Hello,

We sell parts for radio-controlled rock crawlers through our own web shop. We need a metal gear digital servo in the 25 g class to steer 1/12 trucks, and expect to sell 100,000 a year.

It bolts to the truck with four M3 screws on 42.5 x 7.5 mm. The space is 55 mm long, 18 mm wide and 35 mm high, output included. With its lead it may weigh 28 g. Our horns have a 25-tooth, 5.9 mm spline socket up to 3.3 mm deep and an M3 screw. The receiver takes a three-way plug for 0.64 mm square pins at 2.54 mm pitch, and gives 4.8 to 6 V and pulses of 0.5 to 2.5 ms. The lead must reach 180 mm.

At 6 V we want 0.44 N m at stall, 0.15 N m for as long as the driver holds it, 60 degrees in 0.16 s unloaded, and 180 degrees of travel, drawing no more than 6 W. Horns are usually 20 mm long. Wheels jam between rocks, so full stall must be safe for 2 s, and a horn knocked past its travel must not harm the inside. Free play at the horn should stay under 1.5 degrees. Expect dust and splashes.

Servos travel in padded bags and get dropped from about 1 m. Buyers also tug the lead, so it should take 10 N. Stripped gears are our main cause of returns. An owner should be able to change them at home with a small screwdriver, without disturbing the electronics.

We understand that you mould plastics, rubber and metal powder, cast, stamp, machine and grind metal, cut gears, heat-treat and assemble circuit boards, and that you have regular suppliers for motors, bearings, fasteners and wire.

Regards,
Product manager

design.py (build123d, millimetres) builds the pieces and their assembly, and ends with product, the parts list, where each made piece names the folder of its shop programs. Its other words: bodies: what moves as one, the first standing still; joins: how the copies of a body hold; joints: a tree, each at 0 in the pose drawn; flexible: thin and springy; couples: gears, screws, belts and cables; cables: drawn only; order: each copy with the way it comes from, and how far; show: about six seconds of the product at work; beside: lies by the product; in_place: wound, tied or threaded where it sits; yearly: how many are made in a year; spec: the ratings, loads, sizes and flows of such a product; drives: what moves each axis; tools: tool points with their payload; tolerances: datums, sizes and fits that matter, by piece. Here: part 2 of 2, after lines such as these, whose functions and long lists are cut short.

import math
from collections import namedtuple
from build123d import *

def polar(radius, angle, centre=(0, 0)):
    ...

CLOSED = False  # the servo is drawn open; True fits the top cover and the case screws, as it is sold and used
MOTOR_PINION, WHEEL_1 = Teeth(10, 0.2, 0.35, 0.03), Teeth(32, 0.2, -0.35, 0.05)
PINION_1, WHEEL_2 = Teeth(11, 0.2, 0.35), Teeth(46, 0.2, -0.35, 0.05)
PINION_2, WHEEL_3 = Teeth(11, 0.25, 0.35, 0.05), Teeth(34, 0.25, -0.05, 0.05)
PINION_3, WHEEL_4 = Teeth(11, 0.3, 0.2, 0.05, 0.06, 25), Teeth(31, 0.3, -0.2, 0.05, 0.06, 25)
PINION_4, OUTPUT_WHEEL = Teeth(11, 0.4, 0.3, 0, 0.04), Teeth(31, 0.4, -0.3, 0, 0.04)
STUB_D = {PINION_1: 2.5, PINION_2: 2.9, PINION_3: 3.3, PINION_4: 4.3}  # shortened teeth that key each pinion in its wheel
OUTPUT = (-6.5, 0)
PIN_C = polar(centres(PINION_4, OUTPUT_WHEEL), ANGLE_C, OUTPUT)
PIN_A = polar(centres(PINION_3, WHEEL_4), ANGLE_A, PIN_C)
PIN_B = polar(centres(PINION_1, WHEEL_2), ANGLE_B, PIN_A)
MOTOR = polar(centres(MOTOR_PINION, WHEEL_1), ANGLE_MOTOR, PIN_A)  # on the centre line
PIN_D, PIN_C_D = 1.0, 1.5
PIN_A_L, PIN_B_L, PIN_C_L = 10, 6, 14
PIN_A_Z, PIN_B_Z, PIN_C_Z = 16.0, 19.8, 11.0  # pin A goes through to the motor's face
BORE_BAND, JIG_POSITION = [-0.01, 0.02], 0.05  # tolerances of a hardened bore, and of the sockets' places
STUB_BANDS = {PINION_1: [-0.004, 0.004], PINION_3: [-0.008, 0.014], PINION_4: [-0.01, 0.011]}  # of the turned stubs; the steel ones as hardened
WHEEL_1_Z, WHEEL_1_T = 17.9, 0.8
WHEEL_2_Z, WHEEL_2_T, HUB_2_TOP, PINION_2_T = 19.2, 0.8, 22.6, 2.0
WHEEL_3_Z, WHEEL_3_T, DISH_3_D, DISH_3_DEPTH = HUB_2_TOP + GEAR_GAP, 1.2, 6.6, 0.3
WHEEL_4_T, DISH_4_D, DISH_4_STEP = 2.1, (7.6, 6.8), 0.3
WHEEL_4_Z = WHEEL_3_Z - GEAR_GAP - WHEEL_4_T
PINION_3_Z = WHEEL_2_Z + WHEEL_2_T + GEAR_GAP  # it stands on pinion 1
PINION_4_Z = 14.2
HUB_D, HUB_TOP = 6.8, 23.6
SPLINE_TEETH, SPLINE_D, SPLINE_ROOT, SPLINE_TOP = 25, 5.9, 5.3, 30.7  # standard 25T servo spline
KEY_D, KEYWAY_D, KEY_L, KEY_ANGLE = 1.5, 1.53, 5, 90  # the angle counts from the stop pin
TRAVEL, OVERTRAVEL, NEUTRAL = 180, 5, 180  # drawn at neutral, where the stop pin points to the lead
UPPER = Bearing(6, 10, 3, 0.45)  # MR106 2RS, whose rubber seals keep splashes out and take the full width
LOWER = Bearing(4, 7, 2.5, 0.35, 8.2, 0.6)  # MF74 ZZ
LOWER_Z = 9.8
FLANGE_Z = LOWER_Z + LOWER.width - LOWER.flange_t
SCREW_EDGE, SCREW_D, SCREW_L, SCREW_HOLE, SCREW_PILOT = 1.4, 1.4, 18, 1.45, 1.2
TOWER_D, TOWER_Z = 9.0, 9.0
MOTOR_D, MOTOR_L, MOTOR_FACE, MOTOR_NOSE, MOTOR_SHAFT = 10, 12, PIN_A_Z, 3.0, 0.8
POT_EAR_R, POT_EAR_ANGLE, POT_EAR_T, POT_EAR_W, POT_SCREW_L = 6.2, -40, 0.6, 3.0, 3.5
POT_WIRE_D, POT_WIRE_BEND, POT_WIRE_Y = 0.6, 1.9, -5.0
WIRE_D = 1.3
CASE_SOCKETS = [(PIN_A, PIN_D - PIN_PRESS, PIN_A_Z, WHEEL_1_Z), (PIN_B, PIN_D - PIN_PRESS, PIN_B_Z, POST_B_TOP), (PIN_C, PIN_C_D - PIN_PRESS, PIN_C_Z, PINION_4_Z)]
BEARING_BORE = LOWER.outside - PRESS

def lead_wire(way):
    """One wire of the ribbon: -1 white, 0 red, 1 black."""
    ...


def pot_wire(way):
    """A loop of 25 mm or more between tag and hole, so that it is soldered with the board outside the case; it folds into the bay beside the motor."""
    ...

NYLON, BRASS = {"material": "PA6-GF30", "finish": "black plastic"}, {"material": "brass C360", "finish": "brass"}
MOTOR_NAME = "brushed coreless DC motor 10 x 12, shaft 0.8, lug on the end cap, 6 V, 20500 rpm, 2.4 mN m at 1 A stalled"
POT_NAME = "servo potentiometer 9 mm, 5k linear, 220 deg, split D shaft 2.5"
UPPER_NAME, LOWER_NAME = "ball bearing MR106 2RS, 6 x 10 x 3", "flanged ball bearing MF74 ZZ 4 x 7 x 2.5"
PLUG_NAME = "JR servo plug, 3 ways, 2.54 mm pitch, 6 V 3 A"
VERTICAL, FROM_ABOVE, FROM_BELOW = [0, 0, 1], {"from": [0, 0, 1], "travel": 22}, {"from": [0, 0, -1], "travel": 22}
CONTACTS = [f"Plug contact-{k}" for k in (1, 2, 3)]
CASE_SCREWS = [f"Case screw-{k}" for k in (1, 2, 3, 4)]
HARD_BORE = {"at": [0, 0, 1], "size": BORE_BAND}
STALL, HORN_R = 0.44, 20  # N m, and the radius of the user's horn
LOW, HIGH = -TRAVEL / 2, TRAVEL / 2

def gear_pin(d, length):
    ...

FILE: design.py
def plastic_screw(length, threaded):
    thread = {"male": True, "d": SCREW_D, "pitch": -0.45, "from": [0, 0, threaded - length], "to": [0, 0, -length]}
    return {"bought": f"thread-forming pan head screw {SCREW_D:g} x {length:g} for plastics", "material": "steel", "finish": "zinc steel", "threads": [thread]}


def hinge(name, at, z, **more):
    return {"name": name, "type": "hinge", "on": "case", "moves": name, "at": [*at, z], "axis": VERTICAL, **more}


def mesh(follows, drive, pinion, wheel, between):
    return {"follows": follows, "drive": drive, "ratio": -wheel.count / pinion.count, "between": between}


def stub_band(pinion, z):
    return {"at": [0, 0, z], "d": STUB_D[pinion], "size": STUB_BANDS[pinion]}


def built_aside(name, *copies):
    return {"group": name, "steps": [{"put": [copies[0]]}, *[{"put": [copy], **way} for copy, way in copies[1:]]]}


product = {
    "name": "Metal gear digital servo, 25 g class",
    "yearly": 100000,
    "pieces": {
        "Middle case": {"folder": "middle_case", **NYLON},
        "Bottom cover": {"folder": "bottom_cover", **NYLON},
        "Top cover": {"folder": "top_cover", **NYLON},
        "Strain relief": {"folder": "strain_relief", "material": "rubber NBR", "finish": "black rubber"},
        "Output shaft": {"folder": "output_shaft", "material": "stainless steel 420", "finish": "steel"},
        "Output gear": {"folder": "output_gear", "material": "alloy steel 42CrMo4", "finish": "dark grey steel"},
        "Pinion 4": {"folder": "pinion_4", "material": "alloy steel 42CrMo4", "finish": "blackened steel"},
        "Pinion 3": {"folder": "pinion_3", "material": "alloy steel 42CrMo4", "finish": "blackened steel"},
        "Pinion 2": {"folder": "pinion_2", "material": "alloy steel 42CrMo4", "finish": "steel"},
        "Pinion 1": {"folder": "pinion_1", **BRASS},
        "Motor pinion": {"folder": "motor_pinion", **BRASS},
        "Wheel 4": {"folder": "wheel_4", "material": "alloy steel 42CrMo4", "finish": "steel"},
        "Wheel 3": {"folder": "wheel_3", **BRASS},
        "Wheel 2": {"folder": "wheel_2", **BRASS},
        "Wheel 1": {"folder": "wheel_1", **BRASS},
        "Stop pin": {"folder": "stop_pin", "material": "bolt steel 23MnB4", "finish": "steel"},
        "Control board": {"folder": "control_board", "material": "FR4", "finish": "green plastic"},
        "Foam pad": {"folder": "foam_pad", "material": "foam", "finish": "dark grey foam"},
        "Insulating film": {"folder": "insulating_film", "material": "PET", "finish": "clear"},
        "Gear pin A": gear_pin(PIN_D, PIN_A_L),
        "Gear pin B": gear_pin(PIN_D, PIN_B_L),
        "Gear pin C": gear_pin(PIN_C_D, PIN_C_L),
        "Key pin": gear_pin(KEY_D, KEY_L),
        "Upper bearing outer ring": {"bought": UPPER_NAME, "material": "bearing steel", "finish": "steel", "grams": 0.54},
        "Upper bearing inner ring": {"bought": UPPER_NAME, "material": "bearing steel", "finish": "steel", "grams": 0.22},
        "Lower bearing outer ring": {"bought": LOWER_NAME, "material": "bearing steel", "finish": "steel", "grams": 0.29},
        "Lower bearing inner ring": {"bought": LOWER_NAME, "material": "bearing steel", "finish": "steel", "grams": 0.1},
        "Motor": {"bought": MOTOR_NAME, "material": "steel, nickel plated", "finish": "nickel", "grams": 3.4},
        "Motor rotor": {"bought": MOTOR_NAME, "material": "copper", "finish": "copper", "grams": 0.6},
        "Potentiometer": {"bought": POT_NAME, "material": "PBT", "finish": "dark green plastic", "grams": 0.5},
        "Potentiometer shaft": {"bought": POT_NAME, "material": "brass", "finish": "brass", "grams": 0.2},
        "Potentiometer screw": plastic_screw(POT_SCREW_L, POT_SCREW_L),
        "Case screw": plastic_screw(SCREW_L, 5),
        "Plug housing": {"bought": PLUG_NAME, "material": "PA66", "finish": "black plastic", "grams": 0.2},
        "Plug contact": {"bought": PLUG_NAME, "material": "phosphor bronze", "finish": "gold", "grams": 0.06},
        "Twist tie": {"bought": "twist tie 4 x 80, gold foil on wire", "material": "PET", "finish": "gold", "grams": 0.1, "flexible": True},
    },
    "bodies": {
        "case": ["Middle case-1"],
        "output": ["Output shaft-1", "Output gear-1", "Key pin-1", "Stop pin-1", "Upper bearing inner ring-1", "Lower bearing inner ring-1", "Potentiometer shaft-1"],
        "gear 4": ["Pinion 4-1", "Wheel 4-1"],
        "gear 3": ["Pinion 3-1", "Wheel 3-1"],
        "gear 2": ["Pinion 2-1", "Wheel 2-1"],
        "gear 1": ["Pinion 1-1", "Wheel 1-1"],
        "rotor": ["Motor rotor-1", "Motor pinion-1"],
        **({} if CLOSED else {"upper ring": ["Upper bearing outer ring-1"]}),
    },
    "joins": [
        *[[copy, "Middle case-1", "press"] for copy in ("Gear pin A-1", "Gear pin B-1", "Gear pin C-1", "Lower bearing outer ring-1")],
        ["Bottom cover-1", "Middle case-1", "press"],  # its lip holds it only while the servo is open; in use the four case screws clamp it
        ["Output gear-1", "Output shaft-1", "press"],
        ["Output shaft-1", "Lower bearing inner ring-1", "rests"],  # a slip fit, with the shaft's shoulder on the ring
        ["Upper bearing inner ring-1", "Output shaft-1", "rests"],  # a slip fit on the hub's shoulder; the top cover keeps it down
        ["Stop pin-1", "Output gear-1", "press"],
        *[[f"Pinion {k}-1", f"Wheel {k}-1", "press"] for k in (1, 2, 3, 4)],
        ["Motor pinion-1", "Motor rotor-1", "press"], ["Motor-1", "Middle case-1", "glue"], ["Control board-1", "Motor-1", "solder"],
        ["Foam pad-1", "Control board-1", "glue"], ["Insulating film-1", "Control board-1", "glue"],  # both are self-adhesive
    ],
    "joints": [
        hinge("output", OUTPUT, LOWER_Z + LOWER.width / 2, range=[LOW, HIGH]),  # the controller's travel; the stop pin meets the top cover's lugs OVERTRAVEL further on
        hinge("gear 4", PIN_C, WHEEL_4_Z),
        hinge("gear 3", PIN_A, WHEEL_3_Z, lifts_off=not CLOSED),  # uppermost, it holds the other gears and the output down; in use the top cover leaves it END_PLAY
        hinge("gear 2", PIN_B, HUB_2_TOP),
        hinge("gear 1", PIN_A, WHEEL_1_Z + WHEEL_1_T),
        hinge("rotor", MOTOR, MOTOR_FACE),
        *([] if CLOSED else [hinge("upper ring", OUTPUT, HUB_TOP + UPPER.width / 2, on="output")]),  # free until the top cover takes it
    ],
    "couples": [
        mesh("gear 4", "output", PINION_4, OUTPUT_WHEEL, ["Pinion 4-1", "Output gear-1"]),
        mesh("gear 3", "gear 4", PINION_3, WHEEL_4, ["Pinion 3-1", "Wheel 4-1"]),
        mesh("gear 2", "gear 3", PINION_2, WHEEL_3, ["Pinion 2-1", "Wheel 3-1"]),
        mesh("gear 1", "gear 2", PINION_1, WHEEL_2, ["Pinion 1-1", "Wheel 2-1"]),
        mesh("rotor", "gear 1", MOTOR_PINION, WHEEL_1, ["Motor pinion-1", "Wheel 1-1"]),
    ],
    # At 6 V the output stalls at 0.44 N m and turns 60 degrees in 0.16 s; bridge and shunt leave the motor 2.3 mN m, of which the five greased meshes pass 58 %.
    "drives": [{"joint": "output", "by": ["Motor-1", "Motor rotor-1"], "rated": 0.15, "peak": STALL, "speed": 375, "brake": False}],
    "tools": [{"on": "Output shaft-1", "at": [*OUTPUT, SPLINE_TOP], "payload_kg": 0.75}],  # a lasting pull at the end of the user's 20 mm horn, here put on the spline
    # Supply: 4.8 to 6 V, 1 A stalled, from the receiver by the red and black wires (26 AWG, 2 A) to J1 on the board.
    # Logic: 3.3 V, 10 mA, from the regulator U2, for the controller U1 and the potentiometer.
    # Command: pulses of 0.5 to 2.5 ms on the white wire, to U1.
    # Motor: its tabs are soldered into the board, at the bridge Q1 to Q4 (5 A). U1 has a line to each gate, for coast, forward, reverse and brake;
    #   the level shifters Q5 and Q6 lock out a leg's high side while its low side is on, so that no state shorts the supply. U1 leaves a high side 10 us to open.
    #   U1 pulses a low side at 100 kHz while the current freewheels through the high sides: the rated 0.34 A loses 0.7 W and warms the winding by 55 K.
    # Motor current: shunt R3 to U1's converter. U1 allows the full 1 A for 2 s, and holds the lasting current to 0.35 A; its firmware is left out
    # Potentiometer: three wires to J2, the wiper to U1's converter. There is no holding brake or stop button: cutting the supply stops it.
    "cables": [
        *[{"d": WIRE_D, "finish": f"{colour} plastic", "through": lead_wire(way)} for way, colour in ((-1, "white"), (0, "red"), (1, "black"))],
        *[{"d": POT_WIRE_D, "finish": f"{colour} plastic", "through": pot_wire(way)} for way, colour in ((1, "red"), (0, "yellow"), (-1, "blue"))],
    ],
    "order": [
        {"put": ["Middle case-1"]},
        {"put": ["Gear pin A-1", "Gear pin B-1", "Gear pin C-1"], **FROM_ABOVE},  # pin A down to an anvil in the motor's socket
        {"put": ["Lower bearing outer ring-1", "Lower bearing inner ring-1"], **FROM_ABOVE},
        built_aside("output", "Output shaft-1", ("Key pin-1", {"from": [*polar(1, NEUTRAL + KEY_ANGLE), 0], "travel": 5}), ("Output gear-1", FROM_BELOW), ("Stop pin-1", FROM_ABOVE)),
        {"put": ["@output"], **FROM_ABOVE},  # slides into the lower bearing
        {"put": ["Potentiometer-1", "Potentiometer shaft-1"], **FROM_BELOW},  # with its three wires on, and the output held down
        {"put": ["Potentiometer screw-1", "Potentiometer screw-2"], **FROM_BELOW},
        {"group": "motor", "steps": [{"put": ["Motor-1", "Motor rotor-1"]}, {"put": ["Motor pinion-1"], **FROM_ABOVE}]},  # pressed flush, with an anvil under the shaft's rear end
        {"put": ["@motor"], **FROM_BELOW},
        built_aside("board", "Control board-1", ("Foam pad-1", FROM_ABOVE), ("Insulating film-1", FROM_ABOVE)),
        {"put": ["@board"], **FROM_BELOW},  # the wires are soldered to it outside, the motor's tabs once it lies on the ribs
        {"put": ["Strain relief-1"], **FROM_BELOW},  # threaded on the lead before that is soldered to the board
        {"put": ["Bottom cover-1"], **FROM_BELOW},
        built_aside("gear 1", "Pinion 1-1", ("Wheel 1-1", FROM_BELOW)),
        {"put": ["@gear 1"], **FROM_ABOVE},
        built_aside("gear 2", "Wheel 2-1", ("Pinion 2-1", FROM_ABOVE)),
        {"put": ["@gear 2"], **FROM_ABOVE},
        built_aside("gear 4", "Pinion 4-1", ("Wheel 4-1", FROM_ABOVE)),
        {"put": ["@gear 4"], **FROM_ABOVE},
        built_aside("gear 3", "Pinion 3-1", ("Wheel 3-1", FROM_ABOVE)),
        {"put": ["@gear 3"], **FROM_ABOVE},
        {"put": ["Upper bearing inner ring-1", "Upper bearing outer ring-1"], **FROM_ABOVE},
        {"put": ["Plug housing-1", *CONTACTS], **FROM_ABOVE},  # it comes crimped to the lead
        {"put": ["Twist tie-1"], "in_place": "wound"},
        {"put": ["Top cover-1"], **FROM_ABOVE},  # at neutral; lugs and lead-ins guide it onto the bearing and the three pins
        {"put": CASE_SCREWS, **(FROM_BELOW if CLOSED else FROM_ABOVE)},
    ],
    "beside": [] if CLOSED else ["Top cover-1", *CASE_SCREWS],  # the servo carries load only with these fitted
    "show": [
        {"move": {"output": LOW}, "seconds": 1.5},
        {"move": {"output": HIGH}, "seconds": 2.5},
        {"move": {"output": LOW / 3}, "seconds": 1.2},
        {"move": {"output": 0}, "seconds": 0.8},
    ],
    "tolerances": {  # the jig holds the gears' centres; the hardened pinions are gauged, so that each runs free on its pin
        "Middle case": {"datums": [[OUTPUT[0], TOWER_D / 2 - 0.5, TOWER_Z], [*OUTPUT, LOWER_Z], [*PIN_B, PIN_B_Z + 0.5]],
                        "features": [{"at": [*at, (foot + mouth) / 2], "size": "H7", "position": JIG_POSITION} for at, _, foot, mouth in [*CASE_SOCKETS, (OUTPUT, BEARING_BORE, TOWER_Z, FLANGE_Z)]]},
        "Pinion 1": {"features": [stub_band(PINION_1, -WHEEL_1_T / 2)]},
        "Pinion 2": {"features": [HARD_BORE]},
        "Pinion 3": {"features": [HARD_BORE, stub_band(PINION_3, WHEEL_3_Z + WHEEL_3_T / 2 - PINION_3_Z)]},
        "Pinion 4": {"features": [HARD_BORE, stub_band(PINION_4, WHEEL_4_Z + WHEEL_4_T / 2 - PINION_4_Z)]},
    },
    "spec": {"grams": 25, "volts": 6, "watts": 6, "mates": [["Output shaft-1", "M3"]],
             "loads": [{"joint": "output", "newton_metres": STALL}, {"on": "Output shaft-1", "newtons": 1000 * STALL / HORN_R, "way": [0, 1, 0], "at": [*OUTPUT, SPLINE_TOP]}]},
}
